**Self-driving UV-C disinfection robot**

**Who needs it**
- Hospitals and care homes that disinfect rooms between patients. Cleaning staff run it; no technician is on site.

**Disinfecting**
- 254 nm, ozone-free; at least 2 mW/cm² at 1 m, mid-height, to front and sides
- Light leaves it from 0.6 m or lower up to 1.65 m or higher
- 3 hours per charge at a total draw of 1,330 W
- Working again within 5 minutes of running flat; also rechargeable in place within 4 hours
- Staff replace light sources without special tools

**Moving**
- Up to 700 mm long and 550 mm wide; passes doors 2,000 mm high
- Up to 90 kg; anything lifted out, up to 30 kg for two people
- Turns round within a 1.25 m circle
- 0.2 m/s while disinfecting, 0.9 m/s in transit
- Climbs a 1:12 ramp and holds there without power
- Can be pushed by hand when dead, with under 50 N
- All wheels stay down with any one on a 5 mm mat

**Safety**
- The light goes out when a person appears, and no single fault may keep it lit
- Emergency stop acts without software
- Stops before a stair while driving forward
- Battery circuits stay below 60 V DC
- Status can be seen and heard from all sides

**Environment**
- Indoors, 10 to 30 °C, changing damp; wiped daily with disinfectant; lit by its own UV-C

**Business**
- 100 a year
- Build cost under 15,000 euros; all dedicated tooling under 60,000 euros
- We have a machine shop, sheet-metal shop and assembly hall, with regional suppliers for castings, mouldings, extrusions, printing, finishing, cable sets and electronics.

---

## What the ward asks of light, energy and wheels

**Light.** An amalgam lamp turns about a third of its power into 254 nm. Six 190 W lamps give 380 W over 1.29 m of tube. At 1 m that is 380 × 2.06 / (2π² × 1.29) = 31 W/m², or 3.1 mW/cm², before lamps and mast shade each other. Four lamps would give 2.05, with next to nothing left for shading. I take six.

**Energy.** Fourteen 3.7 V, 78 Ah cells in series hold 4,040 Wh, and 4,040 / 1,330 = 3.04 h. Fully charged they reach 58.8 V; a fifteenth cell would pass 60 V.

**Ramp.** At 90 kg, a 1:12 ramp pulls back with 73 N, and 2% rolling drag adds 18 N. On a 170 mm wheel that is 91 × 0.085 / 2 = 3.9 N m per driven wheel. Holding takes 3.1 N m.

**A push on the head.** About 100 N at 1.85 m tips a 90 kg robot fore and aft (883 × 0.21 / 1.85), so the mast never sees much more.

## Where the battery goes decides the rest

The pack's case is 380 mm long, and the pack is about 286 mm wide over its folded handles. It lies low in the middle and slides out through the nose. Mast, wheels and electronics arrange themselves round it.

| Choice | Taken | Rejected, and why |
|---|---|---|
| Back to work in 5 minutes | Exchangeable pack | Fast charging: 4 kWh in 5 minutes needs 48 kW |
| Mast | At the rear, behind the pack | In the middle: it would stand in the battery's way |
| Driven wheels | Two at the rear, two casters in front | In the middle, casters at both ends: needs sprung drives, on which a tall mast sways |
| Motor | In the hub, direct | Geared: motor, gearbox and brake must share 150 mm beside each wheel, and a pushed robot drags the gears |
| Shell | Rotational moulding | Injection moulding: one tool this deep would exceed the tooling budget |

## Wheels that hold, release and stay down

Each hub motor is rated at 5 N m and peaks at 13, against 3.9 needed. At 120 rpm the robot does 1.07 m/s. At 0.2 m/s the wheel turns at 22 rpm, where 4,096 encoder counts a turn keep it smooth.

A 6003 and a 6903 bearing carry the hub on a fixed stainless axle. With three times its 221 N share, the bending at the clamp face is 662 × 42.5 = 28 N m. The hollow section there has 360 mm³, so the stress is 78 MPa, against at least 190 at yield; the everyday 26 MPa leaves room for the shoulder's notch. The motor's leads run through the 9 mm bore.

A spring-applied 5 N m brake holds each wheel without power. A latching lever under the tail frees it for pushing.

The drive wheels are unsprung. Each caster slides in a tower and can drop 7 mm under a spring. The worst case is one caster on a 5 mm mat while the other is swung forward: that one must drop 5 × 482 / 424 = 5.7 mm. On level floor the casters stand on solid stops, so the mast doesn't rock on springs.

## A tall mast that hardly sways

The mast is a 90 × 60 × 3 mm aluminium box, bolted to the floor plate and held again just above the lamp deck. A 100 N push at the head bends it 3.2 mm. A 50 × 50 × 3 tube would bend about 8 mm.

The lamps don't carry the head. Each stands in a socket in a turned holder and passes through a PTFE guide in the head with 0.4 mm of play all round. A spring in a cap presses it down. Pushed up 19 mm, its pins clear the holder and its foot swings out.

## Air, people and stairs

The shelf above the battery carries three ballasts. Its rear part nearly fills the shell, so two 80 mm fans must draw much of their air through slots beside the ballasts.

Two channels must agree before the lamps burn. The computer enables the ballasts. Separately, a relay holds the lamp contactor only while both radars and the camera hub send pulses. The emergency stop drops the drive and lamp contactors through a safety relay.

Two cliff sensors look down in the nose's flares. A light band and two loudspeakers in the head give status.

## Pieces for 100 a year

The cost aim rules out dear tools, so most pieces start as sheet, bar or profile.

| Pieces | Material | Process, and what it asks |
|---|---|---|
| Base shell | PA6, painted | Rotational moulding; even 4 mm wall, openings milled |
| Door, head shell, head lid | ABS, painted | Vacuum forming; drafted, open shapes |
| Fairing, collar, small holders | PA12 | Powder printing; no tool |
| Floor plate | Mild steel, 6.35 mm | Laser cut, tapped, coated |
| Shelf, lamp deck, head plate | 6061, 4.76 mm | Laser cut; thick enough to tap |
| Bulkhead, rear panels, tray, battery case | 5052 sheet | Laser cut and bent; clinch nuts where threads are needed |
| Posts, rails, mast | 6063 profile | Sawn and drilled |
| Axle clamps, mast shoes | 6061 | Milled from bar |
| Axles, plungers | Stainless 303 | Turned, then milled |
| Hubs, covers, caster towers, lamp holders, caps | 6061 | Turned |
| Lamp guides | PTFE, which stands UV-C | Turned |
| Battery guides and skids | Acetal | Sawn and milled, or laser cut |
| Windows, light band | Acrylic | Laser cut; the band bent hot |

Bought: cells, motors, brakes, casters, lamps, ballasts, sensors, computer, driver and switchgear.

## Cables that part by themselves

The battery meets a blind-mate connector as it slides home. All the shell's leads end in one 20-way blind-mate plug. Head cables run inside the mast. The charge inlet has its own contacts to the battery manager, whose charge port passes nothing outward, so an open inlet is dead.

## Building and opening it

1. Guides, posts, bulkhead, wheels and casters go on the floor plate.
2. The motor driver and belly pan follow, then the wired shelf, rear panels and lamp deck.
3. The mast goes in, and the shell comes down over it.
4. Collar, head and lamps follow, then battery and door.

Daily access needs little: the battery by the front door, with a magnet key, and a thumb-lifted pawl, the fuse boxes from the rear.

## Check against the brief

| Target | Verdict |
|---|---|
| Length, width | Met: 607 mm with casters swung forward, 458 mm with both swung outward, and 548 mm once they stand 45 mm farther out |
| Height | Met: 1,901 mm |
| Mass | Met: 73 kg, and 90 kg with ballast |
| Lifted part up to 30 kg | Met: the pack is about 25 kg by estimate |
| Turning circle | Met: about 1.10 m, and 1.13 m with the casters farther out |
| Lit height | Met: glass from 529 to 1,821 mm |
| 254 nm, ozone-free | 254 nm met by the bought lamps; ozone to be tested |
| 2 mW/cm² at 1 m | To be tested: 3.1 unshaded |
| 3 h at 1,330 W | To be tested when new, missed with age: 3.04 h from a new pack's full nominal charge, with no reserve; ageing will take it below. Larger cells must cover that, within 30 kg a pack and 4 h of charging |
| Exchange in 5 minutes | To be tested |
| Recharge in 4 h | To be tested: 78 Ah / 25 A = 3.1 h, plus the taper |
| Lamp change | Met: by hand |
| Speeds | Met: 1.07 m/s top speed; 0.2 m/s is 22 rpm |
| Ramp | Met on torque: 3.9 of 5 N m driving, 3.1 of 5 holding; grip to be tested |
| Push under 50 N | To be tested: 18 N of rolling drag at 90 kg, plus what motors and seals add |
| 5 mm mat | Met: 5.7 of 7 mm used at worst |
| Below 60 V | Met by the cells: 58.8 V. Not shown while braking on a full pack, when the motors feed back: the drive circuit needs a voltage limiter with a brake resistor, which isn't in the model yet |
| Person detection, single fault | To be worked out fault by fault, then tested |
| Emergency stop without software | Met by its wiring |
| Stairs ahead | Missed in transit by the cliff sensors alone: they leave about 107 mm, and stopping from 0.9 m/s in that needs 3.8 m/s², more than the rear wheels can grip; the depth camera must see the edge first. Two floor sensors that look farther ahead must also stop the drives; braking tests set their reach. At 0.2 m/s to be tested |
| Status all round | To be tested |
| Temperature, damp, wiping, own UV-C | To be tested: ballast cases near 63 °C in a 30 °C room by estimate; if their maker allows less, fans and slots must grow |
| Build cost, tooling | Not costed yet, and to be priced before release; moulding, forming and profile choices serve them |

Trade-offs, of which I accept only the last two as they stand:
- With the casters swung inward, about 59 N sideways at head height tips the 73 kg robot (716 × 0.152 / 1.85). Wheels and casters must move 45 mm outward, with a wider floor plate and shell, and low ballast bring it to 90 kg, for 94 N (883 × 0.197 / 1.85), or 63 N with a 30 kg pack out (589 × 0.197 / 1.85); push tests, battery in and out, must show whether that is enough.
- There is no bumper, and no cliff sensor looks backward, so it reverses only over floor that it has seen, and the controller must hold it to 0.2 m/s there. A safety scanner under the nose, between the casters, must stop it short of people, at a price, and the tail needs a contact edge and cliff sensors that act in time at that speed.
- The battery is lifted from close to the floor, by two people at its side handles.
- The shell comes off only after lamps, head and collar.

None of these changes, nor the larger cells, the voltage limiter and the two floor sensors, is in the model below yet. I release it only with all of them.

design.py (build123d, millimetres) builds the pieces and their assembly, and ends with product, the parts list, where each made piece names the folder of its shop programs. Its other words: bodies: what moves as one, the first standing still; joins: how the copies of a body hold; joints: a tree, each at 0 in the pose drawn; after: joints that move first; holds_by: the pair that keeps a setting, or hand, or load; loose: taken away before the rest moves; stops: copies that meet at the end of a range; rolls: how it runs on the floor; springs: their two ends; cables: drawn only; order: each copy with the way it comes from, and how far; show: about six seconds of the product at work; comes_out: pulls right out; along: threaded on before the wire is fixed; bends: pressed aside as the other moves; yearly: how many are made in a year; spec: the ratings, loads, sizes and flows of such a product; drives: what moves each axis; tolerances: datums, sizes and fits that matter, by piece. Part 1 of 5:

FILE: design.py
"""An autonomous UV-C disinfection robot. The nose points to -y; the robot's left is +x."""

import functools
import math

from build123d import *


SIDES = (-1, 1)
UP, DOWN, FRONT, BACK, RIGHT, LEFT = (0, 0, 1), (0, 0, -1), (0, -1, 0), (0, 1, 0), (-1, 0, 0), (1, 0, 0)
FOOT = (Align.CENTER, Align.CENTER, Align.MIN)
HEAD = (Align.CENTER, Align.CENTER, Align.MAX)

# Stock gauges, inside bend radii and ISO metric holes
FLOOR_T, PLATE_T, SHEET_T, THIN_T = 6.35, 4.76, 3.04, 1.52
BEND_R = {SHEET_T: 4, THIN_T: 2}
FLANGE, FLANGE_HOLE = 26, 16
EDGE_BREAK = 0.3  # the chamfer on the cut edges of floor plate, belly pan and head plate is milled but not drawn
PITCH = {3: 0.5, 4: 0.7, 5: 0.8, 6: 1, 8: 1.25, 10: 1.5, 12: 1.75}
CLEAR = {3: 3.4, 4: 4.5, 5: 5.5, 6: 6.6, 8: 9, 10: 10.5, 12: 13}
SINK = {4: 9, 5: 11.2}
CLINCH_HOLE, CLINCH_BODY = {4: 5.4, 5: 6.4}, {4: 7.9, 5: 8.7}

# Base shell: the nose's corners widen toward the shoulder and flare over the casters; the deck rises to the rear
HALF, NOSE, TAIL, SHELL_T = 200, -300, 285, 4
TAIL_R, SHOULDER_R = 64, 50
NOSE_RADII = [(56, 16), (123, 16), (172, 57), (560, 177)]
DECK_LINE = [(-320, 492), (-30, 501), (305, 547)]
SKIRT_Z, NOTCH_Z, NOTCH_Y, NOTCH_LEAN, TRIM_R = 70, 123, -146, 10, 7
ARCH_R, ARCH_X = 93, 143
WINDOW_W, WINDOW_H, WINDOW_R, WINDOW_Z, WINDOW_JOINT = 108, 25, 4, 416, 0.5
WINDOW_T, WINDOW_LEDGE = 2, 2  # each pane lies in a rebate, in elastic sealant
SONAR_D, SONAR_PITCH, SONAR_HOLE = 18.6, 22, 19
SONAR_FRONT_Z, SONAR_SIDE_Y, SONAR_SIDE_Z = 321, -113, 219
SONAR_REAR_Z, RADAR_FRONT_Z, RADAR_REAR_X = 458, 365, 70
BUTTON_X, BUTTON_Y, STOP_THREAD, START_THREAD = 105, 208, 22, 19
VENT_L, VENT_W, VENT_PITCH, VENTS = 70, 7, 12, 6  # rear fan outlets
FAIRING_HALF, FAIRING_REAR, FAIRING_WALL, FAIRING_R = 50, 258, 3, 3
FAIRING_LINE = [(-52, 501), (65, 527), (185, 568)]
COVE_ROWS, COVE_LAND = [(-20, 1), (65, 4), (150, 5), (232, 5)], 0.8  # where the fairing's sides blend into the deck: place and radius
MAST_PLAY, MAST_SEAL_T, MAST_SEAL_H, HOLDER_SEAL = 2, 3, 10, (23, 42, 5)  # sponge seals that float round mast and lamp holders
LUG_X, LUG_Y, LUG_L, LUG_W, LUG_H, LUG_LIP, LUG_SLOT, INSERT_L = 186, -185, 50, 16, 36, 2, 14, 8  # the shell's front feet
TAIL_SCREW_ZS = (282, 408)  # the shell's fixed end
CLIFF_D, CLIFF_L, CLIFF_IN, CLIFF_Z, CLIFF_TILT, CLIFF_HOLDER, CLIFF_GLUE = 12, 25, 22, 130, 19, 20, 0.15  # a sensor in each flare watches the floor outside its caster
LINK_X, LINK_Y, LINK_SIZE, LINK_PITCH, LINK_TOP = -165, 160, (22, 40, 18), 52, 34  # one plug for all of the shell's leads

# Battery door
DOOR_T, DOOR_GAP, DOOR_TOP, DOOR_R = 3, 1.5, 305, 20
DOOR_HALF_TOP, DOOR_HALF_FOOT, LIP_HALF, LIP_Z = 142, 166, 100, 109
HINGE_X, HINGE_Y, HINGE_Z, HINGE_T, HINGE_HOLES, DOOR_OPEN = 50, -291, 115, 4, [(-12, 27), (12, 27)], 120
LOCK_Y, LOCK_SIZE, LOCK_HOLES, BOLT_SIZE, BOLT_THROW = -270, (30, 28, 16), [(-21, 0), (21, 0)], (12, 6, 14), 7  # a magnet key opens it through the door
EJECTOR_SPOT, EJECTOR_D, EJECTOR_L, EJECTOR_THROW = (10, -11), 5, 30, 15  # the lock's sprung pin

# Frame: three plates on slotted posts
FLOOR_Z, FLOOR_HALF, FLOOR_FRONT, FLOOR_STEP, FLOOR_NECK, FLOOR_REAR = 111, 194, -274, 118, 129, 277
SILL_X, SILL_Y, SILL_R = 107, -292, 50
FLOOR_TOP = FLOOR_Z + FLOOR_T
SHELF_TOP, SHELF_HALF, SHELF_FRONT, BOND_SPOT = 298, 175, -282, (-115, 207)
BAFFLE_HALF, BAFFLE_FRONT, BAFFLE_REAR, BAFFLE_R = 193, -96, 277, 57  # the shelf's rear part fills the shell, so the fans draw their air past the ballasts
INTAKE_W, INTAKES = 8, [(49, -182, 56), (49, -60, 130), (148, -57, 124)]  # slots along the ballasts' fins: place and length
SHELF_Z = SHELF_TOP - PLATE_T
DECK_Z, DECK_HALF, DECK_FRONT, DECK_REAR = 429, 178, -282, 278
DECK_TOP = DECK_Z + PLATE_T
DECK_VENT_X, DECK_VENT_Y, DECK_VENT_L, DECK_VENTS = 120, 220, 56, 4  # over each fan, for the computer's air
MODULE, CORE_D, CORE_THREAD, POST_X, POST_YS = 20, 4.2, 16, 165, (-150, 90)
SLOT = [(3.1, 0), (3.1, 1.8), (5.5, 1.8), (5.5, 3.4), (2.9, 6)]  # half of a 6 mm T-slot: across, deep
POST_VOID = [(8, 2.7), (6, 2.7), (2.7, 6)]
POST_L, RAIL_Z = DECK_Z - FLOOR_TOP, SHELF_Z - MODULE / 2
CROSS_L, CROSS_YS = 2 * POST_X - MODULE, (POST_YS[0] + MODULE / 2, POST_YS[1] - MODULE / 2)
POST_HOLES = [(s * POST_X, y + k * MODULE / 2) for s in SIDES for y in POST_YS for k in SIDES]
BULKHEAD_Y, BULKHEAD_HALF, BULKHEAD_XS = 158, 128, (-100, 0, 100)
BULKHEAD_HOLES = [(x, BULKHEAD_Y + FLANGE_HOLE) for x in BULKHEAD_XS]
PANEL_X, PANEL_W, PANEL_Y, PANEL_PITCH = 93, 86, TAIL - SHELL_T, 50
PANEL_HOLES = [(s * PANEL_X + k * PANEL_PITCH / 2, PANEL_Y - FLANGE_HOLE) for s in SIDES for k in SIDES]
FAN_Z, FAN_SIZE, FAN_T, FAN_PITCH, FAN_HOLE, GUARD_T = 350, 80, 25, 71.5, 76, 1.6  # standard 80 mm fan
PORT_Z, FUSE_Z, PORT_HOLE, PORT_PITCH, PORT_SIZE, PORT_L, PORT_PLAY, INLET_D = 225, 160, 42, 44, 56, 38, 3, 36  # main switch, charge inlet and a fuse box under each
BUSH_HOLE = 22
TIE_XS, TIE_Y, TIE_DROP, TIE_LOOP, DECK_TIE = (36, 60), 108, 17, 10, (50, 110)
FLOOR_BUSHES = [(s * 72, 235) for s in SIDES]
DECK_BUSHES = [(-72, 215), (72, 215), (-100, 20), (100, 20), (0, -200)]
SHELF_BUSHES = [(-55, -264), (-134, 209), (-62, 203), (101, 207), *FLOOR_BUSHES]

# Belly pan under the floor plate; its front wall shows behind the casters
PAN_FRONT, PAN_REAR, PAN_H, PAN_FLANGE = -148, 98, 43, 18
PAN_HOLES = [(x, y) for y in (PAN_FRONT - 10, PAN_REAR + 10) for x in (-105, 0, 105)]
PAN_SCREW_X, PAN_SCREW_DROP, PAN_NOTCH_X, PAN_NOTCH_W = 181, 30, 56, 64

# Casters
CASTER_X, CASTER_Y, CASTER_TRAIL, CASTER_R, CASTER_W, FORK_R, FORK_TOP = 160, -238, 29, 40, 28, 29, 108
# The robot stands on the casters' top stops, so the mast doesn't sway; over a dip a spring keeps the caster down with 135 to 90 N
DROOP, STEM_L, PLUNGER_D, PLUNGER_PLAY, PLUNGER_L, PLUNGER_THREADS = 7, 20, 18, 0.05, 42, (23, 13)
STEM_HEXAGON, PLUNGER_FLATS, PLUNGER_FLAT_ZS = 36, 14, (30, 39)  # for two spanners
TOWER_D, TOWER_THREAD, TOWER_SPIGOT, TOWER_RELIEF, TOWER_BORE, TOWER_ROOF, SPANNER_HOLES = 32, 25, 6, 1.6, 18.5, 4, [(-12.5, 0), (12.5, 0)]
LINER_D, LINER_L, SHOULDER_D, SHOULDER_L = 20, 30, 8, 40  # plain bush 18 x 20 and ISO 7379 shoulder screw
DROOP_SPRING = (17, 2, 8, 51)  # outside, wire, coils, free length

# Drive wheels. Heights along the axle count from the tyre's inner side
AXLE_Y, WHEEL_X, WHEEL_R, WHEEL_W, TREAD_R, RIM_D = 215, 150, 85, 45, 14, 136
# Hub motor
RIM_LIP_D, RIM_LIP_Z, COVER_T, COVER_PILOT, COVER_BOSS_D, COVER_BOSS, COVER_BORE = 142, 42, 4, 1.5, 46, 9, 30
COVER_PCD, COVER_SCREWS, COVER_THREAD = 129, 6, 8
ROTOR_D, ROTOR_BORE, ROTOR_Z, ROTOR_L, POLES = 122, 108, 8, 22, 30
STATOR_D, STATOR_Z, STATOR_L, TEETH, WEB_Z, WEB_T = 107, 9, 20, 27, 19, 4
HUB_ROOM_D, HUB_FLOOR, HUB_RELIEF_D = 116, 34, 26
INNER_BEARING, OUTER_BEARING = (17, 35, 10, 22.8), (17, 30, 7, 21.2)  # 6003 and 6903: bore, outside, width, inner ring
COLLAR_Z, SEAT_Z, RING_GRIP = COVER_T + COVER_PILOT, 18, 0.02  # the outer rings turn, so their seats are tight
AXLE_END, AXLE_STOP, AXLE_D, AXLE_PLAY, AXLE_FLAT, AXLE_BORE = -54, -20, 16, 0.02, 6.5, 9
AXLE_COLLAR_D, SEAT_D, SEAT_GRIP, END_PLAY, AXLE_TIP = 22, 20, 0.04, 0.8, HUB_FLOOR + OUTER_BEARING[2]
CLIP_Z, CLIP_T, CLIP_GROOVE = COLLAR_Z - INNER_BEARING[2], 1, (16.2, 1.1)  # DIN 471: the cover's bearing is the fixed one, and the hub's floats
FLAT_Z, FLAT_L, WAY_Z, WAY_D = -39, 20, 12, 11
AXLE_BORE_END = WAY_Z + WAY_D / 2
KEY_W, KEY_L, KEY_Z, KEY_DEPTH, KEY_GRIP = 5, 12, 26, 3, 0.03
ENCODER_R, ENCODER_HOLES = 24, [(-7, 24), (7, 24)]
# Spring-applied brake between cover and clamp; four flats on the cover's boss drive its disc
BRAKE_D, BRAKE_FACE, BRAKE_DISC, BRAKE_HOLES, BRAKE_THREAD, BOSS_FLATS, BOSS_FOOT = 84, -1.5, (-7, -4, 68), [(-31, 18), (31, 18)], 9, 42, 1
LEVER_ZS, LEVER_BORE, LEVER_REACH, LEVER_W, LEVER_PAD, LEVER_SWING = (-15, -12), 78, 80, 12, (16, 20), 30  # its hand release
# Axle clamp, about the axle's centre
CLAMP_L, CLAMP_FRONT, CLAMP_REAR, CLAMP_LOW, CLAMP_HIGH, CLAMP_R = 38, -22, 28, -17, FLOOR_Z - WHEEL_R, 2
CLAMP_X, CLAMP_SLIT, CLAMP_THREAD, PINCH_THREAD = WHEEL_X + AXLE_STOP - CLAMP_L / 2, 2, 12, 16
CLAMP_HOLES = [(x, y) for x in (-9, 9) for y in (-14, 7)]
PINCH_HOLES = [(x, 19) for x in (-11, 11)]
EAR_Y, EAR_Z, EAR_RISE, EAR_R = 38, 12, 6, 8.5
DOWELS, DOWEL_D, DOWEL_L, DOWEL_PLAY = [(0, -23), (0, 22)], 5, 12, 0.1
CLAMP_FLOOR_HOLES = [(s * CLAMP_X + x, AXLE_Y + y) for s in SIDES for x, y in CLAMP_HOLES]
FLOOR_DOWELS = [(s * CLAMP_X + x, AXLE_Y + y) for s in SIDES for x, y in DOWELS]

# Battery, about the middle of its underside
CELL_W, CELL_L, CELL_H, CELL_POST, CELL_POST_H, CELLS = 34, 148, 118, 62, 4, 7
PAD_T, PAD_GAP, PAD_SIZE, SHEATH_T, SHEATH_SIZE = 1.7, 1.2, (140, 110), 1, (252, 334)
CELL_PITCH = CELL_W + PAD_GAP
ROW_PITCH = 2 * CELL_POST + CELL_PITCH
ROD_D, ROD_L, ROD_THREAD, ROD_SPOTS = 8, CELLS * CELL_PITCH + PAD_GAP, 14, [(k * ROW_PITCH, z) for k in (-1, 0, 1) for z in (28, 100)]
END_PLATE_L, END_PLATE_ZS = 335, (4, 132)
BUFFER_D, BUFFER_L, BUFFER_PRESS, BUFFER_STUD, BUFFER_SPOTS = 25, 25, 0.5, 18, [(-105, 102), (105, 102)]
GUIDE_L, GUIDE_T, GUIDE_H, GUIDE_IN, GUIDE_OUT, GUIDE_LEAD, RAMP = 440, 6, 16, 21, 11, (55, 10), 30
GUIDE_Y, GUIDE_HOLES, GUIDE_SUNK = SILL_Y + GUIDE_L / 2, [(-11, y) for y in (-180, 0, 180)], 0.3
SKID_L, SKID_W, SKID_SUNK, SKID_SPOTS = 410, 20, 0.7, [(0, -150), (0, 150)]
TOP_SKID_X, TOP_SKID_YS, TOP_SKID_H, TOP_SKID_NOSE, TOP_SKID_HOLES, TOP_SKID_SUNK = 100, (-276, -226, 100), 31, 11, (-205, *CROSS_YS), 0.2
SHIM_T, SHIM_W, SHIM_LOW, NEST_PLAY = 0.91, 70, 56, 0.4  # the play on each side of the cell stack, and that of end walls and lid
PACK_HALF, PACK_L, PACK_H, PACK_Z, PACK_PLAY = ROD_L / 2 + PLATE_T + SHIM_T + THIN_T, 380, 136, FLOOR_TOP + GUIDE_T, 0.5
PACK_Y, PACK_OUT = BULKHEAD_Y - BUFFER_L + BUFFER_PRESS - PACK_L / 2, 300
PACK_SCREW_Y, PACK_SCREW_ZS, PACK_FLANGE, PACK_EAR = PACK_L / 2 - 15, (36, PACK_H - 36), 22, (30, 46)
BUSBAR_T, BUSBAR_W, POLE_THREAD, POLE_WASHER, RING_L, RING_D = 2, 20, 9, (11, 1.2), 24, 7
FUSE_D, FUSE_L, FUSE_RISE, SLEEVE_D = 9, 46, 2.5, 6  # the fuse on the positive pole, and its sleeved lead
SLEEVE_X, SLEEVE_YS, SLEEVE_CLIP_YS = 1.5 * CELL_PITCH, (-75, 105), (-42, 50)  # the lead passes midway between the busbars
HANDLE_PITCH, HANDLE_Z = 120, 84
BAIL_Z, BAIL_OUT, BAIL_D, BAIL_SIZE, BAIL_PLATE_T, BAIL_HOLES = 100, 6.5, 8, (100, 50), 3, [(s * 25, z) for s in SIDES for z in (-16, -34)]
PLUG_X, PLUG_Z, PLUG_W, PLUG_H, PLUG_PITCH, SOCKET_PITCH = -80, 66, 44, 30, 64, 70
PLUG_L, PLUG_OVERRUN = 28, 8
BMS_X, BMS_Z, BMS_PITCH = 45, 60, 110

# Battery pawl, about its pivot under the shelf. It drops before one cleat on the lid at home, and before a second at the end of the way out
PAWL_X, PAWL_Y, PAWL_DROP, PAWL_T, PAWL_LIFT, PAWL_PIN = 50, -248, 13, 12.7, 12, 6
PAWL_TAB, PAWL_BELLY, PAWL_HUB, PAWL_REACH, PAWL_CLEAR = -46, -6.5, 7, 50, 0.5
CHANNEL, CHANNEL_T, CHANNEL_YS, CHANNEL_HOLES = 20, 3, (-20, 30), [(0, -8), (0, 10)]
PAWL_SPRING, PAWL_POCKET, PAWL_POCKET_Y = (7, 0.6, 6, 20), (7.5, 6), 21
CLEAT_L, CLEAT_W, CLEAT_H, CLEAT_LEAN, CLEAT_HOLES = 30, 20, 6, 18, [(0, 6), (0, 15.5)]
CLEAT_YS = [PAWL_Y + PAWL_REACH - PACK_Y + out for out in (0, PACK_OUT)]

# Mast and collar
MAST_W, MAST_D, MAST_T, MAST_R, MAST_Y, MAST_TOP = 90, 60, 3, 4, 220, 1830
MAST_L = MAST_TOP - FLOOR_TOP
SHOE_H, SHOE_PLAY, SHOE_R, SHOE_BORE = 50, 0.6, 3, 25  # blocks in both ends of the mast
SHOE_END_THREAD, SHOE_SIDE_THREAD = 17, 15
SHOE_HOLES = [(s * 32, k * 16) for s in SIDES for k in SIDES]
SHOE_SCREWS = [(s * 20, z) for s in SIDES for z in (12, 38)]
STAY_W, STAY_H, STAY_PITCH, MAST_WAY_Z = 76, 34, 50, 480
RIVET_D, RIVET_HEAD, RIVET_THREAD = 6, 9, (-4, -10)  # countersunk M4 rivet nuts in the mast's walls
COLLAR_ROWS = [(1674, 49, 186), (1700, 51, 186), (1730, 56, 186), (1756, 62, 185), (1782, 70, 184), (1805, 78, 183), (1820, 86, 181), (1829, 99, 175)]
COLLAR_REAR, COLLAR_PLAY, COLLAR_SCREW_X, COLLAR_SCREW_Z = 253, 0.4, 30, 1689

# Lamps
LAMPS = [(s * x, y) for x, y in ((72, -211), (138, -134), (140, -25)) for s in SIDES]
LAMP_D, GLASS_FOOT, GLASS_TOP = 19, 529, 1821
HOLDER_D, HOLDER_TOP, HOLDER_HOLE = 26, 520, 31
HOLDER_BORE, HOLDER_FLOOR, HOLDER_PILOT_D, HOLDER_PILOT = 20, 46, 14, 3
O_RING, O_GROOVE, O_RING_DROP = (18.5, 2), (22.2, 2.65), 3.5  # it seals the socket from what runs down the lamp
SOCKET_H, NIPPLE_L, LAMP_TOP = 30, HOLDER_FLOOR + 15, 1840
SOCKET_Z = DECK_TOP + HOLDER_FLOOR
LAMP_PINS = [(s * 3.2, k * 4) for s in SIDES for k in SIDES]  # G10q base
BUSH_D, BUSH_T, BUSH_BORE = 29, 4, 19.8
BUSH_THREAD, BUSH_PITCH, BUSH_RELIEF, BUSH_L, BUSH_MOUTH, BUSH_FUNNEL = 25, 1, 1.6, 16, 21, 25.4
CAP_D, CAP_H, CAP_THREAD_L, CAP_DEPTH, CAP_POCKET_D, CAP_POCKET = 30, 44, 12, 34, 16.5, 6
SPRING_D, SPRING_WIRE, SPRING_COILS, SPRING_FREE = 16, 1, 8, 64

# Head: rows are height, half width, nose and tail
HEAD_T, HEAD_FLAT, HEAD_CORNER, HEAD_EDGE_R = 3, 24, 6, 5
HEAD_Z = MAST_TOP + PLATE_T
HEAD_FLOOR, SPACER_L = HEAD_Z + HEAD_T, 60
BAND_Z, LID_Z, LID_T, LID_R = 1874, HEAD_FLOOR + SPACER_L, 3, 5
LID_H, LID_KNEE, LID_SLOPE = 12, 6, 24  # the lid's height, that of its upright rim, and the width of its slope
RIM_Z = LID_Z + LID_T - LID_H
HEAD_UNDER = (MAST_TOP, 161, -244, 253)
HEAD_ROWS = [(HEAD_Z, 164, -249, 253), (1859, 177, -262, 254), (BAND_Z, 178, -263, 255)]
WELL_HALF, WELL_FRONT, WELL_REAR, WELL_R, WELL_CORNER, WELL_DRAFT = 104, -196, 20, 82, 8, 3
EYE_D, EYE_HOLE, EYE_Z, EYE_SIDE_Y, EYE_TILT = 20.8, 21, 1853, -37, 28
EYE_EARS, EYE_BACK_D, EYE_L = (32, 8, 2), 16, 15
CARRIER_IN, CARRIER_T, CARRIER_R, CARRIER_TOP, CARRIER_GAP, STRIP_T, STRIP_W = 17, 1.5, 12, 1888, 84, 2.5, 10  # the wall that carries the LED strip
CARRIER_ARCH, CARRIER_END_ARCHES, CARRIER_SIDE_ARCHES = 1872, (28, 140), [(-4, 108), (175, 50)]  # over cameras, tray and speakers
SPACERS = [(s * x, y) for x, y in ((105, -176), (82, 85), (117, 221)) for s in SIDES]
SPEAKERS, SPEAKER_HOLE, GRILLE_D, GRILLE_RINGS = [(s * 133, 175) for s in SIDES], 46, 5.1, [(10, 6), (20, 12)]
TRAY_HALF, TRAY_FRONT, TRAY_REAR, TRAY_PLAY, TRAY_HOLES = 66, 42, 245, 2, [(s * 54.5, 49) for s in SIDES]
ANTENNA_Y, ANTENNA_Z = -60, 1875
CARD_L, CARD_W, CARD_YS, CARD_LIFT = 100, 50, (78, 150), 8  # modem and camera hub
CARD_HOLES = [(s * 45, k * 20) for s in SIDES for k in SIDES]
TRAY_STANDOFFS = [(x, y0 + y) for y0 in CARD_YS for x, y in CARD_HOLES]
THERMAL_PAD = (50, 30, 6)  # under the camera hub's processor; it leads the heat into tray, head plate and mast

# Bought units on the plates: case, foot plate, screw holes, sockets on the top, places
UNITS = {
    "Ballast": ((90, 250, 62), (90, 274), [(s * 35, k * 131) for s in SIDES for k in SIDES], [(0, -60), (0, 40), (-25, 108), (25, 108)], [(x, -112) for x in (-98, 0, 98)]),
    "Contactor": ((44, 44, 52), (68, 44), [(-28, 0), (28, 0)], [(-11, 13), (-11, -13), (13, 0)], [(-110, 56), (-35, 56)]),
    "Inrush limiter": ((44, 44, 32), (68, 44), [(-28, 0), (28, 0)], [(-11, 0), (11, 13)], [(-120, 135), (-48, 135)]),
    "Main converter": ((90, 56, 34), (114, 56), [(s * 51, k * 18) for s in SIDES for k in SIDES], [(-32, -14), (32, -14), (32, 14)], [(95, 130)]),
    "Stop converter": ((40, 44, 26), (40, 68), [(0, -28), (0, 28)], [(-9, -10), (9, 10)], [(10, 124)]),
    "Safety relay": ((90, 24, 70), (114, 24), [(-51, 0), (51, 0)], [(15 * k - 37.5, 0) for k in range(6)], [(70, 52)]),
    "Computer": ((130, 105, 30), (154, 105), [(s * 71, k * 40) for s in SIDES for k in SIDES], [], [(0, -95)]),
    "Motor driver": ((150, 97, 28), (174, 97), [(s * 81, k * 35) for s in SIDES for k in SIDES], [], [(0, -20)]),
    "Gyroscope": ((30, 30, 14), (54, 30), [(-21, 0), (21, 0)], [], [(0, 70)]),
}
FOOT_T, SOCKET_RISE = 2, 6
COMPUTER_SOCKETS, COMPUTER_SOCKET_Z = [(0, -1), *[(26 * k, 1) for k in range(-2, 3)]], 18  # in its front (-1) and rear (1) wall, where the plugs have room
CAMERA_L, CAMERA_W, CAMERA_PITCH = 90, 25, 45
CAMERA_YS = (DECK_FRONT + CAMERA_W / 2, TAIL - SHELL_T - 2 - CAMERA_W / 2)

# Interface board
BOARD_L, BOARD_W, BOARD_T, BOARD_Y, BOARD_LIFT = 140, 96, 1.6, 88, 12
BOARD_HOLES = [(s * 65, k * 43) for s in SIDES for k in SIDES]
BOARD_PLUGS = {
    "supply": (50, -40), "ballasts": (33, -40), "host": (14, -40), "safety": (-35, -40), "drives": (62, 0), "battery": (62, 18), "shell": (-61, -12), "right fan": (-62, 14),
    "left fan": (50, 40), "gyroscope": (30, 40), "band": (10, 40), "watch": (-10, 40),
}

# Screws: standard, thread, length
SCREWS = {
    "Post screw": ("ISO10642", 5, 20), "Foot screw": ("ISO10642", 5, 12), "Deck screw": ("ISO7380", 5, 16), "Rail screw": ("ISO7380", 5, 30),
    "Shelf screw, thread lock": ("ISO10642", 5, 35), "Channel screw, thread lock": ("ISO10642", 4, 8), "Brake screw, thread lock": ("ISO4762", 4, 45), "Panel screw": ("ISO7380", 5, 10), "Stay screw": ("ISO7380", 4, 8),
    "Clamp screw, thread lock": ("ISO4762", 6, 16), "Pinch screw": ("ISO4762", 6, 30), "Axle set screw, thread lock": ("ISO4026", 6, 10),
    "Cover screw, thread lock": ("ISO7380", 3, 10), "Encoder screw, thread lock": ("ISO7380", 3, 10), "Shoe screw, thread lock": ("ISO4762", 8, 20),
    "Mast screw": ("ISO7380", 6, 16), "Guide screw, thread lock": ("ISO10642", 4, 10), "Skid screw, thread lock": ("ISO10642", 5, 10),
    "Unit screw": ("ISO7380", 4, 6), "Computer screw": ("ISO7380", 4, 6), "Driver screw": ("ISO7380", 4, 8), "Pan screw": ("ISO7380", 4, 6),
    "Pan end screw": ("ISO7380", 4, 8), "Fan screw": ("ISO10642", 4, 35), "Camera screw": ("ISO7380", 3, 10), "Board screw": ("ISO7380", 3, 6),
    "Card screw": ("ISO7380", 3, 6), "Pack screw, thread lock": ("ISO7380", 4, 10), "Handle screw": ("ISO7380", 5, 16), "Cleat screw, thread lock": ("ISO7380", 4, 6),
    "Plug screw": ("ISO7380", 4, 8), "Socket screw": ("ISO7380", 4, 8), "Hinge screw": ("ISO7380", 4, 10), "Lock screw": ("ISO7380", 4, 8), "Link screw": ("ISO7380", 4, 6),
    "Lug screw": ("ISO7380", 4, 12), "Port screw": ("ISO7380", 4, 8), "Collar screw": ("ISO7380", 4, 12), "Head screw": ("ISO7380", 4, 16),
    "Lid screw": ("ISO10642", 4, 12), "Bonding screw": ("ISO7380", 4, 6), "Tray screw": ("ISO7380", 4, 8),
    "Pole screw": ("ISO7380", 5, 10), "Rod screw": ("ISO10642", 5, 16), "Side handle screw, thread lock": ("ISO7380", 5, 10), "Tail screw, thread lock": ("ISO7380", 5, 12), "Stay wall screw": ("ISO7380", 4, 12),
}
SCREW_HEADS = {"ISO4762": {4: (7, 4), 6: (10, 6), 8: (13, 8)}, "ISO7380": {3: (5.7, 1.65), 4: (7.6, 2.2), 5: (9.5, 2.75), 6: (10.5, 3.3)}}
KEYS = {3: 2, 4: 2.5, 5: 3, 6: 4, 8: 6}


# ---------------------------------------------------------------- Places and common features

def at(x, y, z, way=UP):
    """A place whose z axis points along way."""
    return Plane((x, y, z), x_dir=(0, 1, 0) if abs(way[0]) > 0.5 else (1, 0, 0), z_dir=way).location


def level(points, z, way=UP):
    return [at(x, y, z, way) for x, y in points]


def upright(spots, y, way):
    return [at(x, y, z, way) for x, z in spots]


def square(pitch):
    return [(s * pitch / 2, k * pitch / 2) for s in SIDES for k in SIDES]


def unit_holes(*names):
    return [(x0 + x, y0 + y) for name in names for x0, y0 in UNITS[name][4] for x, y in UNITS[name][2]]


def holes(places, d, depth):
    with Locations(*places):
        Cylinder(d / 2, depth, align=HEAD, mode=Mode.SUBTRACT)


def blind_threads(places, d, depth):
    holes(places, d, depth)
    holes(places, round(d - PITCH[d], 1), depth + 2 * PITCH[d])


def sunk_holes(places, d, mouth, depth):
    holes(places, d, depth)
    with Locations(*places):
        Cone(d / 2, mouth / 2, (mouth - d) / 2, align=HEAD, mode=Mode.SUBTRACT)


def countersunk(places, d, depth, sunk=0):
    """For countersunk screws whose heads lie so far under the face."""
    sunk_holes(places, CLEAR[d], SINK[d] + 2 * sunk, depth)


def block(x, y, z, size, align=FOOT, mode=Mode.ADD):
    with Locations((x, y, z)):
        Box(*size, align=align, mode=mode)


def disc(z0, z1, d, mode=Mode.ADD, centres=((0, 0),)):
    with Locations(*[(x, y, z0) for x, y in centres]):
        Cylinder(d / 2, z1 - z0, align=FOOT, mode=mode)


def turned(profile, mode=Mode.ADD):
    """Revolves a closed profile of (diameter, height) about z."""
    with BuildSketch(mode=Mode.PRIVATE) as section:
        Polygon(*[(d / 2, z) for d, z in profile], align=None)
    revolve(Plane.XZ * section.sketch, Axis.Z, mode=mode)


def folded(line, t):
    """The section of a bent sheet along its middle line."""
    with BuildSketch(mode=Mode.PRIVATE) as section:
        with BuildLine():
            FilletPolyline(*line, radius=BEND_R[t] + t / 2)
        trace(line_width=t)
    return section.sketch.clean()


def plan(z, half, front, rear, front_r, rear_r):
    """A level outline with one corner radius at the front and another at the rear."""
    with BuildSketch(mode=Mode.PRIVATE) as outline:
        with Locations((0, (front + rear) / 2)):
            Rectangle(2 * half, rear - front)
        fillet(outline.vertices().group_by(Axis.Y)[0], front_r)
        fillet(outline.vertices().group_by(Axis.Y)[-1], rear_r)
    return Pos(0, 0, z) * outline.face()


def mast_plan(z, play, snug=0):
    """An opening for the mast; snug is -1 where screws draw its front wall against the mast."""
    return Pos(0, -snug * play) * plan(z, MAST_W / 2 + play, MAST_Y - MAST_D / 2 - play, MAST_Y + MAST_D / 2 + play, MAST_R + play, MAST_R + play)


# ---------------------------------------------------------------- Base covers

DECK_ARC = Edge.make_three_point_arc(*[(0, y, z) for y, z in DECK_LINE])


def on_deck(x, y, lift=0):
    """A place on the deck's skin, square to it."""
    centre, r = DECK_ARC.arc_center, DECK_ARC.radius
    tilt = math.asin((y - centre.Y) / r)
    return Pos(x, y, centre.Z - r * math.cos(tilt)) * Rot(math.degrees(tilt), 0, 0) * Pos(0, 0, lift)


@functools.cache
def hull(inset):
    """The closed body of the base, or the same so much further in."""
    with BuildPart(mode=Mode.PRIVATE) as body:
        loft([plan(z + inset * (k == 0), HALF - inset, NOSE + inset, TAIL - inset, r - inset, TAIL_R - inset) for k, (z, r) in enumerate(NOSE_RADII)], ruled=True)
        with BuildSketch(Plane.YZ):
            with Locations((DECK_ARC.arc_center.Y, DECK_ARC.arc_center.Z)):
                Circle(DECK_ARC.radius + inset)
        extrude(amount=HALF + 10, both=True, mode=Mode.SUBTRACT)
        fillet(body.faces().sort_by(Axis.Z)[-1].edges(), SHOULDER_R - inset)
    return body.part


def door_outline(gap):
    """Seen from the front: the door with a gap round it, run on below the shell's edge."""
    lean, drop = (DOOR_HALF_FOOT - DOOR_HALF_TOP) / (DOOR_TOP - NOTCH_Z), 30
    foot, top = DOOR_HALF_FOOT + gap + lean * drop, DOOR_HALF_TOP + gap
    with BuildSketch(mode=Mode.PRIVATE) as outline:
        Polygon((-foot, NOTCH_Z - drop), (foot, NOTCH_Z - drop), (top, DOOR_TOP + gap), (-top, DOOR_TOP + gap), align=None)
        fillet(outline.vertices().group_by(Axis.Y)[-1], DOOR_R + gap)
    return outline.sketch


def skirt_outline():
    """Seen from the side: what is trimmed off under the skirt and over the casters."""
    with BuildSketch(mode=Mode.PRIVATE) as outline:
        Polygon((NOSE - 20, 0), (TAIL + 20, 0), (TAIL + 20, SKIRT_Z), (NOTCH_Y, SKIRT_Z), (NOTCH_Y - NOTCH_LEAN, NOTCH_Z), (NOSE - 20, NOTCH_Z), align=None)
        fillet(outline.vertices().group_by(Axis.Y)[-1].sort_by(Axis.X)[-1], TRIM_R)
    return outline.sketch


def arch_outlines():
    """The wheel arch from the side, and its opening from the rear."""
    with BuildSketch(mode=Mode.PRIVATE) as side:
        with Locations((AXLE_Y, WHEEL_R)):
            Circle(ARCH_R)
            Rectangle(2 * ARCH_R, 2 * ARCH_R, align=(Align.MIN, Align.CENTER))
    with BuildSketch(mode=Mode.PRIVATE) as rear:
        with Locations(*[(s * (ARCH_X + 50), (WHEEL_R + ARCH_R) / 2) for s in SIDES]):
            RectangleRounded(100, WHEEL_R + ARCH_R, TRIM_R)
    return side.sketch, rear.sketch


def port_outline():
    """Seen from the rear: the notch round a port and its fuse box. It is open below and toward the wheel, so the shell lifts past them."""
    inner, outer, top, arch = PANEL_X - PORT_SIZE / 2 - PORT_PLAY, PANEL_X + PORT_SIZE / 2 + PORT_PLAY, PORT_Z + PORT_SIZE / 2 + PORT_PLAY, WHEEL_R + ARCH_R
    with BuildSketch(mode=Mode.PRIVATE) as outline:
        Polygon((inner, SKIRT_Z - 30), (ARCH_X + 20, SKIRT_Z - 30), (ARCH_X + 20, arch), (outer, arch), (outer, top), (inner, top), align=None)
        fillet(outline.vertices(), TRIM_R)
    return outline.sketch


def window_outline(inset):
    with BuildSketch(mode=Mode.PRIVATE) as outline:
        RectangleRounded(WINDOW_W - 2 * inset, WINDOW_H - 2 * inset, WINDOW_R - min(inset, WINDOW_JOINT))
    return outline.sketch


SONAR_PLACES = [at(0, NOSE, SONAR_FRONT_Z, FRONT), at(0, TAIL, SONAR_REAR_Z, BACK), *[at(s * HALF, SONAR_SIDE_Y, SONAR_SIDE_Z, (s, 0, 0)) * Rot(0, 0, 90) for s in SIDES]]
WINDOW_PLACES = [at(0, NOSE, WINDOW_Z, FRONT), at(0, TAIL, WINDOW_Z, BACK)]
NOTCH_PLANES = [Plane((0, TAIL, 0), x_dir=(s, 0, 0), z_dir=(0, -s, 0)) for s in SIDES]
VENT_SPOTS = [(s * PANEL_X, FAN_Z + (k - (VENTS - 1) / 2) * VENT_PITCH) for s in SIDES for k in range(VENTS)]
TAIL_SPOTS = [(s * PANEL_X, z) for s in SIDES for z in TAIL_SCREW_ZS]
MAST_HOLE_PLAY = MAST_PLAY + 0.5


@functools.cache
def make_base_shell():
    with BuildPart() as shell:
        add(hull(0))
        add(hull(SHELL_T), mode=Mode.SUBTRACT)
        extrude(Plane.YZ * skirt_outline(), amount=HALF + 10, both=True, mode=Mode.SUBTRACT)
        side, rear = arch_outlines()
        with BuildPart(mode=Mode.SUBTRACT):
            extrude(Plane.YZ * side, amount=HALF + 10, both=True)
            extrude(Plane.XZ * rear, amount=TAIL + 10, dir=BACK, mode=Mode.INTERSECT)
        extrude(Plane.XZ.offset(-NOSE - 40) * door_outline(DOOR_GAP), amount=50, dir=FRONT, mode=Mode.SUBTRACT)
        for place in WINDOW_PLACES:
            extrude(place * window_outline(0), amount=WINDOW_T, both=True, mode=Mode.SUBTRACT)
            extrude(place * window_outline(WINDOW_LEDGE), amount=SHELL_T + 1, both=True, mode=Mode.SUBTRACT)
        holes([place * Pos(s * SONAR_PITCH / 2, 0, 1) for place in SONAR_PLACES for s in SIDES], SONAR_HOLE, SHELL_T + 2)
        holes(level(LAMPS, HOLDER_TOP), HOLDER_HOLE, 40)
        extrude(mast_plan(HOLDER_TOP - 10, MAST_HOLE_PLAY), amount=50, dir=UP, mode=Mode.SUBTRACT)
        for s, thread in zip(SIDES, (START_THREAD, STOP_THREAD)):
            holes([on_deck(s * BUTTON_X, BUTTON_Y, 1)], thread + 0.5, SHELL_T + 2)
        # Screws, fan outlets, main switch, charge inlet and fuses in the tail
        holes(upright(TAIL_SPOTS, TAIL, BACK), CLEAR[6], SHELL_T)
        with BuildSketch(Plane.XZ.offset(-TAIL)):
            with Locations(*VENT_SPOTS):
                SlotOverall(VENT_L, VENT_W)
        extrude(amount=SHELL_T + 1, both=True, mode=Mode.SUBTRACT)
        for plane in NOTCH_PLANES:
            extrude(plane * port_outline(), amount=20, both=True, mode=Mode.SUBTRACT)
    return shell.part


def door_trim():
    """The door's own outline, with the lip between the casters."""
    with BuildSketch(mode=Mode.PRIVATE) as outline:
        add(door_outline(0))
        Polygon((-HALF, 0), (HALF, 0), (HALF, NOTCH_Z), (LIP_HALF + 4, NOTCH_Z), (LIP_HALF, LIP_Z), (-LIP_HALF, LIP_Z), (-LIP_HALF - 4, NOTCH_Z), (-HALF, NOTCH_Z), align=None, mode=Mode.SUBTRACT)
        fillet([v for v in outline.vertices() if abs(v.X) < LIP_HALF + 5 and v.Y < NOTCH_Z + 1], 3.5)
    return outline.sketch


@functools.cache
def make_battery_door():
    with BuildPart() as door:
        add(hull(0))
        add(hull(DOOR_T), mode=Mode.SUBTRACT)
        extrude(Plane.XZ.offset(-NOSE - 40) * door_trim(), amount=50, dir=FRONT, mode=Mode.INTERSECT)
    return door.part


@functools.cache
def make_mast_fairing():
    """Bonded to the deck all round with elastic sealant, and painted with it."""
    def sections(inset):
        rows = []
        for y, z in FAIRING_LINE:
            with BuildSketch(Plane.XZ.offset(-y), mode=Mode.PRIVATE) as section:
                with Locations((0, z - inset)):
                    RectangleRounded(2 * (FAIRING_HALF - inset), 100, FAIRING_R, align=(Align.CENTER, Align.MAX))
            rows.append(section.sketch)
        return rows

    def cove(y, r):
        with BuildSketch(Plane.XZ.offset(-y), mode=Mode.PRIVATE) as section:
            with Locations((0, on_deck(0, y).position.Z + COVE_LAND + r)):
                Rectangle(2 * (FAIRING_HALF + r), r + 5, align=(Align.CENTER, Align.MAX))
                with Locations(*[(s * (FAIRING_HALF + r - 0.1), 0.1) for s in SIDES]):
                    Circle(r, mode=Mode.SUBTRACT)
        return section.sketch

    with BuildPart() as fairing:
        loft(sections(0))
        extrude(sections(0)[-1], amount=FAIRING_REAR - FAIRING_LINE[-1][0], dir=BACK)
        loft([cove(*row) for row in COVE_ROWS])
        with BuildPart(mode=Mode.SUBTRACT):
            loft(sections(FAIRING_WALL))
            block(0, 90, 400, (2 * FAIRING_HALF, 180, 200), mode=Mode.INTERSECT)
        add(hull(0), mode=Mode.SUBTRACT)
        extrude(mast_plan(480, MAST_PLAY), amount=100, dir=UP, mode=Mode.SUBTRACT)
    return fairing.part


@functools.cache
def make_mast_seal():
    """Stuck into the fairing's mouth; it is drawn as thick as it is sold."""
    top = FAIRING_LINE[-1][1]
    with BuildPart() as seal:
        extrude(mast_plan(top, MAST_PLAY), amount=MAST_SEAL_H, dir=DOWN)
        extrude(mast_plan(top, MAST_PLAY - MAST_SEAL_T), amount=MAST_SEAL_H, dir=DOWN, mode=Mode.SUBTRACT)
    return seal.part


@functools.cache
def make_window():
    with BuildPart() as window:
        extrude(window_outline(WINDOW_JOINT), amount=WINDOW_T, dir=UP)
    return window.part


@functools.cache
def make_shell_lug():
    """Bonded inside the shell with its lip under the milled edge; it stands on the floor plate and takes an M4 heat-set insert."""
    with BuildPart() as lug:
        wall = HALF - SHELL_T - LUG_X
        with BuildSketch():
            Polygon((wall, LUG_L / 2), (wall - 3, LUG_L / 2), (wall - LUG_W, 7), (wall - LUG_W, -7), (wall - 3, -LUG_L / 2), (wall, -LUG_L / 2), align=None)
        extrude(amount=LUG_H)
        block(wall, 0, NOTCH_Z - FLOOR_TOP, (2 * LUG_LIP, LUG_L / 2, LUG_LIP), HEAD)
        holes([at(0, 0, 0, DOWN)], 5, INSERT_L + 1)
    return lug.part


CLIFF = Rot(0, 0, 45) * Pos(0, CLIFF_IN, CLIFF_Z) * Rot(-CLIFF_TILT, 0, 0)  # from the nose's left corner; the sensor looks along -z


@functools.cache
def make_cliff_holder():
    """Its back lies in the shell's flare, where it is bonded."""
    with BuildPart() as holder:
        with Locations(CLIFF):
            Box(CLIFF_HOLDER, CLIFF_HOLDER, CLIFF_HOLDER, align=FOOT)
        add(Pos(-HALF, -NOSE) * hull(SHELL_T + CLIFF_GLUE), mode=Mode.INTERSECT)
        sunk_holes([CLIFF * Pos(0, 0, CLIFF_HOLDER)], CLIFF_D + 0.3, CLIFF_D + 1.3, CLIFF_HOLDER)
    return holder.part


@functools.cache
def make_cliff_sensor():
    """Its collar stops on the holder."""
    with BuildPart() as sensor:
        disc(0, CLIFF_L, CLIFF_D)
        disc(CLIFF_HOLDER, CLIFF_HOLDER + 2, CLIFF_D + 3)
        disc(0, 0.5, CLIFF_D - 3, Mode.SUBTRACT)
    return sensor.part


@functools.cache
def make_link_socket():
    """On the lamp deck; its insert floats, and finds the plug as the shell comes down."""
    width, length, height = LINK_SIZE
    with BuildPart() as socket:
        Box(*LINK_SIZE, align=FOOT)
        Box(width, LINK_PITCH + 12, FOOT_T, align=FOOT)
        block(0, 0, FOOT_T, (width - 7, length - 7, height), mode=Mode.SUBTRACT)
        holes(level([(0, s * LINK_PITCH / 2) for s in SIDES], FOOT_T), CLEAR[4], FOOT_T)
    return socket.part


@functools.cache
def make_link_plug():
    """Bonded to the shell's right flank by its foot."""
    (width, length, height), wall = LINK_SIZE, SHELL_T - HALF - LINK_X
    with BuildPart() as plug:
        block(0, 0, 6, (width - 8, length - 8, height))
        chamfer(plug.faces().sort_by(Axis.Z)[0].edges(), 3)
        block(wall, 0, LINK_TOP, (width / 2 - wall, length, 12), (Align.MIN, Align.CENTER, Align.MAX))
        block(wall, 0, LINK_TOP, (3, length, 30), (Align.MIN, Align.CENTER, Align.MAX))
    return plug.part


# ---------------------------------------------------------------- Frame

def slot_section(cells):
    """A 20 x 20 or 20 x 40 profile with 6 mm slots and M5 cores."""
    cores = [(0, (k - (cells - 1) / 2) * MODULE) for k in range(cells)]
    mouths = [Pos(s * MODULE / 2, y) * Rot(0, 0, s * 90) for _, y in cores for s in SIDES] + [Pos(0, -cells * MODULE / 2), Pos(0, cells * MODULE / 2) * Rot(0, 0, 180)]
    with BuildSketch(mode=Mode.PRIVATE) as section:
        RectangleRounded(MODULE, cells * MODULE, 1.5)
        with Locations(*mouths):
            Polygon(*SLOT, *[(-x, y) for x, y in SLOT[::-1]], align=None, mode=Mode.SUBTRACT)
        if cells == 2:
            upper = POST_VOID + [(-x, y) for x, y in POST_VOID[::-1]]
            Polygon(*upper, *[(-x, -y) for x, y in upper], align=None, mode=Mode.SUBTRACT)
        with Locations(*cores):
            Circle(CORE_D / 2, mode=Mode.SUBTRACT)
    return section.sketch


POST_ENDS = [at(0, s * MODULE / 2, z, way) for s in SIDES for z, way in ((0, DOWN), (POST_L, UP))]
POST_CROSS_HOLE = at(MODULE / 2, MODULE / 2, RAIL_Z - FLOOR_TOP, (1, 0, 0))


@functools.cache
def make_post():
    with BuildPart() as post:
        extrude(slot_section(2), amount=POST_L, dir=UP)
        holes(POST_ENDS, 5, CORE_THREAD)
        holes([POST_CROSS_HOLE], CLEAR[5], MODULE)
    return post.part


RAIL_HOLES = [at(0, MODULE / 2, s * TOP_SKID_X, BACK) for s in SIDES]


@functools.cache
def make_cross_rail():
    with BuildPart() as rail:
        extrude(slot_section(1), amount=CROSS_L / 2, both=True)
        holes([at(0, 0, s * CROSS_L / 2, (0, 0, s)) for s in SIDES], 5, CORE_THREAD)
        holes(RAIL_HOLES, CLEAR[5], MODULE)
    return rail.part


def floor_outline():
    """Two horns run forward beside the door's lip, and carry the battery's guides to the sill."""
    right = [(SILL_X, FLOOR_FRONT), (SILL_X, SILL_Y), (FLOOR_HALF, SILL_Y), (FLOOR_HALF, FLOOR_STEP), (FLOOR_NECK, FLOOR_STEP), (FLOOR_NECK, FLOOR_REAR)]
    with BuildSketch(mode=Mode.PRIVATE) as outline:
        Polygon(*right, *[(-x, y) for x, y in right[::-1]], align=None)
        fillet(outline.vertices().filter_by(lambda v: v.Y > 0), 8)
        fillet(outline.vertices().filter_by(lambda v: v.Y < 0 and abs(v.X) > CASTER_X), SILL_R)
        fillet(outline.vertices().filter_by(lambda v: v.Y < 0 and abs(v.X) < SILL_X + 1), 3)
    return outline.sketch


GUIDE_PLACES = [Pos(s * (PACK_HALF + PACK_PLAY), GUIDE_Y, FLOOR_TOP) * Rot(0, 0, 90 - s * 90) for s in SIDES]
GUIDE_FLOOR_HOLES = [(s * (PACK_HALF + PACK_PLAY + x), GUIDE_Y + y) for s in SIDES for x, y in GUIDE_HOLES]
SKID_Y = FLOOR_FRONT + SKID_L / 2
SKID_HOLES = [(x, SKID_Y + y) for x, y in SKID_SPOTS]
TIES = [(s * x, TIE_Y) for s in SIDES for x in TIE_XS]
HINGE_FLOOR_HOLES = [(s * HINGE_X + x, HINGE_Y + y) for s in SIDES for x, y in HINGE_HOLES]
LUG_HOLES = [(s * LUG_X, LUG_Y) for s in SIDES]
MAST_HOLES = [(x, MAST_Y + y) for x, y in SHOE_HOLES]
CASTERS = [(s * CASTER_X, CASTER_Y) for s in SIDES]

@functools.cache
def make_floor_plate():
    with BuildPart() as plate:
        extrude(floor_outline(), amount=FLOOR_T, dir=UP)
        countersunk(level(POST_HOLES + BULKHEAD_HOLES + PANEL_HOLES, 0, DOWN), 5, FLOOR_T)
        for points, d in ((CASTERS, TOWER_THREAD), (CLAMP_FLOOR_HOLES, CLEAR[6]), (FLOOR_DOWELS, DOWEL_D + DOWEL_PLAY), (MAST_HOLES, CLEAR[8]), (FLOOR_BUSHES, BUSH_HOLE),
                          (HINGE_FLOOR_HOLES, CLEAR[5]), (SKID_HOLES, 5), (GUIDE_FLOOR_HOLES + PAN_HOLES + TIES + unit_holes("Motor driver", "Gyroscope"), 4)):
            holes(level(points, FLOOR_T), d, FLOOR_T)
        # The shell grows and shrinks with the damp, from its tail
        with BuildSketch():
            with Locations(*LUG_HOLES):
                SlotOverall(LUG_SLOT, CLEAR[5], rotation=90)
        extrude(amount=FLOOR_T, mode=Mode.SUBTRACT)
    return plate.part


SHELF_UNITS = ("Ballast", "Contactor", "Inrush limiter", "Main converter", "Stop converter", "Safety relay")
LOCK_SHELF_HOLES = [(x, LOCK_Y + y) for x, y in LOCK_HOLES]
SHELF_HOLES = [(s * TOP_SKID_X, y) for s in SIDES for y in TOP_SKID_HOLES]
CHANNEL_SHELF_HOLES = [(PAWL_X + x, PAWL_Y + y) for x, y in CHANNEL_HOLES]


@functools.cache
def make_shelf():
    with BuildPart() as shelf:
        extrude(plan(0, SHELF_HALF, SHELF_FRONT, 0, 70, 10), amount=PLATE_T, dir=UP)
        extrude(plan(0, BAFFLE_HALF, BAFFLE_FRONT, BAFFLE_REAR, 10, BAFFLE_R), amount=PLATE_T, dir=UP)
        with BuildSketch():
            for y, outward in zip(POST_YS, (4, 0)):
                with Locations(*[(s * (POST_X + outward), y) for s in SIDES]):
                    RectangleRounded(MODULE + 2 + 2 * outward, 2 * MODULE + 2, 2)
            for x, y, length in INTAKES:
                with Locations(*[(s * x, y) for s in SIDES]):
                    SlotOverall(length, INTAKE_W, rotation=90)
        extrude(amount=PLATE_T, mode=Mode.SUBTRACT)
        extrude(mast_plan(0, MAST_PLAY), amount=PLATE_T, dir=UP, mode=Mode.SUBTRACT)
        for points, d in ((BULKHEAD_HOLES, CLEAR[5]), (SHELF_HOLES, 5), (SHELF_BUSHES, BUSH_HOLE), (unit_holes(*SHELF_UNITS) + LOCK_SHELF_HOLES + CHANNEL_SHELF_HOLES + [BOND_SPOT], 4)):
            holes(level(points, PLATE_T), d, PLATE_T)
    return shelf.part


CAMERA_HOLES = [(s * CAMERA_PITCH / 2, y) for y in CAMERA_YS for s in SIDES]
STAY_HOLES = [(s * STAY_PITCH / 2, MAST_Y - MAST_D / 2 - FLANGE_HOLE) for s in SIDES]
BOARD_STANDOFFS = [(x, BOARD_Y + y) for x, y in BOARD_HOLES]
LINK_HOLES = [(LINK_X, LINK_Y + s * LINK_PITCH / 2) for s in SIDES]


@functools.cache
def make_lamp_deck():
    with BuildPart() as deck:
        extrude(plan(0, DECK_HALF, DECK_FRONT, DECK_REAR, 115, 46), amount=PLATE_T, dir=UP)
        extrude(mast_plan(0, 0.5), amount=PLATE_T, dir=UP, mode=Mode.SUBTRACT)
        with BuildSketch():
            with Locations((0, DECK_VENT_Y)):
                with GridLocations(2 * DECK_VENT_X, VENT_PITCH, 2, DECK_VENTS):
                    SlotOverall(DECK_VENT_L, VENT_W)
        extrude(amount=PLATE_T, mode=Mode.SUBTRACT)
        for points, d in ((LAMPS, HOLDER_PILOT_D + 0.2), (POST_HOLES + PANEL_HOLES, CLEAR[5]), (DECK_BUSHES, BUSH_HOLE), (CAMERA_HOLES, CLEAR[3]),
                          (BOARD_STANDOFFS, 4.2), (STAY_HOLES + LINK_HOLES + [DECK_TIE] + unit_holes("Computer"), 4)):
            holes(level(points, PLATE_T), d, PLATE_T)
    return deck.part


def channel(height, width):
    """An upright sheet whose outer face lies on y = 0, with a flange to +y at its foot and at its top."""
    t = SHEET_T
    extrude(Plane.YZ * folded([(FLANGE, t / 2), (t / 2, t / 2), (t / 2, height - t / 2), (FLANGE, height - t / 2)], t), amount=width / 2, both=True)


@functools.cache
def make_bulkhead():
    height, z = SHELF_Z - FLOOR_TOP, GUIDE_T + PLUG_Z
    with BuildPart() as bulkhead:
        channel(height, 2 * BULKHEAD_HALF)
        holes([at(x, FLANGE_HOLE, h, way) for x in BULKHEAD_XS for h, way in ((0, DOWN), (height, UP))], CLINCH_HOLE[5], SHEET_T)
        with BuildSketch(Plane.XZ):
            with Locations((PLUG_X, z)):
                RectangleRounded(PLUG_W + 10, PLUG_H + 10, 2)
        extrude(amount=-SHEET_T, mode=Mode.SUBTRACT)
        holes([at(PLUG_X + s * SOCKET_PITCH / 2, 0, z, FRONT) for s in SIDES], CLINCH_HOLE[4], SHEET_T)
        holes([at(x, 0, GUIDE_T + h, FRONT) for x, h in BUFFER_SPOTS], CLEAR[6], SHEET_T)
    return bulkhead.part


@functools.cache
def make_rear_panel():
    fan, *ports = [at(0, 0, z - FLOOR_TOP, FRONT) for z in (FAN_Z, PORT_Z, FUSE_Z)]
    with BuildPart() as panel:
        channel(POST_L, PANEL_W)
        holes([at(s * PANEL_PITCH / 2, FLANGE_HOLE, h, way) for s in SIDES for h, way in ((0, DOWN), (POST_L, UP))], CLINCH_HOLE[5], SHEET_T)
        holes([fan], FAN_HOLE, SHEET_T)
        countersunk([fan * Pos(x, y) for x, y in square(FAN_PITCH)], 4, SHEET_T)
        holes(ports, PORT_HOLE, SHEET_T)
        holes([port * Pos(x, y) for port in ports for x, y in square(PORT_PITCH)], CLINCH_HOLE[4], SHEET_T)
        holes([at(0, 0, z - FLOOR_TOP, FRONT) for z in TAIL_SCREW_ZS], CLINCH_HOLE[5], SHEET_T)
    return panel.part


@functools.cache
def make_belly_pan():
    t = THIN_T
    front, rear, low = PAN_FRONT + t / 2, PAN_REAR - t / 2, t / 2 - PAN_H
    with BuildPart() as pan:
        extrude(Plane.YZ * folded([(PAN_FRONT - PAN_FLANGE, -t / 2), (front, -t / 2), (front, low), (rear, low), (rear, -t / 2), (PAN_REAR + PAN_FLANGE, -t / 2)], t), amount=FLOOR_HALF, both=True)
        with BuildSketch(Plane.XZ.offset(10 - PAN_REAR)):
            with Locations(*[(s * PAN_NOTCH_X, 0) for s in SIDES]):
                RectangleRounded(PAN_NOTCH_W, 2 * (PAN_H - 10), 5)
        extrude(amount=-2 * PAN_FLANGE, mode=Mode.SUBTRACT)
        holes(level(PAN_HOLES, 0), CLEAR[5], t)
        holes([at(s * PAN_SCREW_X, y, -PAN_SCREW_DROP, way) for s in SIDES for y, way in ((PAN_FRONT, FRONT), (PAN_REAR, BACK))], CLEAR[4], t)
    return pan.part


@functools.cache
def make_pan_end():
    t, half, flange = SHEET_T, (PAN_REAR - PAN_FRONT) / 2 - THIN_T, 22
    with BuildPart() as end:
        extrude(Pos(0, 0, 4 - PAN_H) * folded([(-flange, t / 2 - half), (-t / 2, t / 2 - half), (-t / 2, half - t / 2), (-flange, half - t / 2)], t), amount=PAN_H - 8, dir=UP)
        holes([at(PAN_SCREW_X - FLOOR_HALF, s * half, -PAN_SCREW_DROP, (0, s, 0)) for s in SIDES], CLINCH_HOLE[4], t)
    return end.part


@functools.cache
def make_mast_stay():
    t = SHEET_T
    with BuildPart() as stay:
        extrude(Plane.YZ * folded([(-FLANGE, t / 2), (-t / 2, t / 2), (-t / 2, STAY_H)], t), amount=STAY_W / 2, both=True)
        holes([at(s * STAY_PITCH / 2, -FLANGE_HOLE, t) for s in SIDES], CLEAR[5], t)
        holes([at(s * STAY_PITCH / 2, 0, STAY_H - 10, BACK) for s in SIDES], CLEAR[5], t)
    return stay.part


def ramped(length, height):
    """Seen from the side: a strip with a ramp at each end."""
    with BuildSketch(mode=Mode.PRIVATE) as side:
        Trapezoid(length, height, RAMP, align=(Align.CENTER, Align.MIN))
    return Plane.YZ * side.sketch
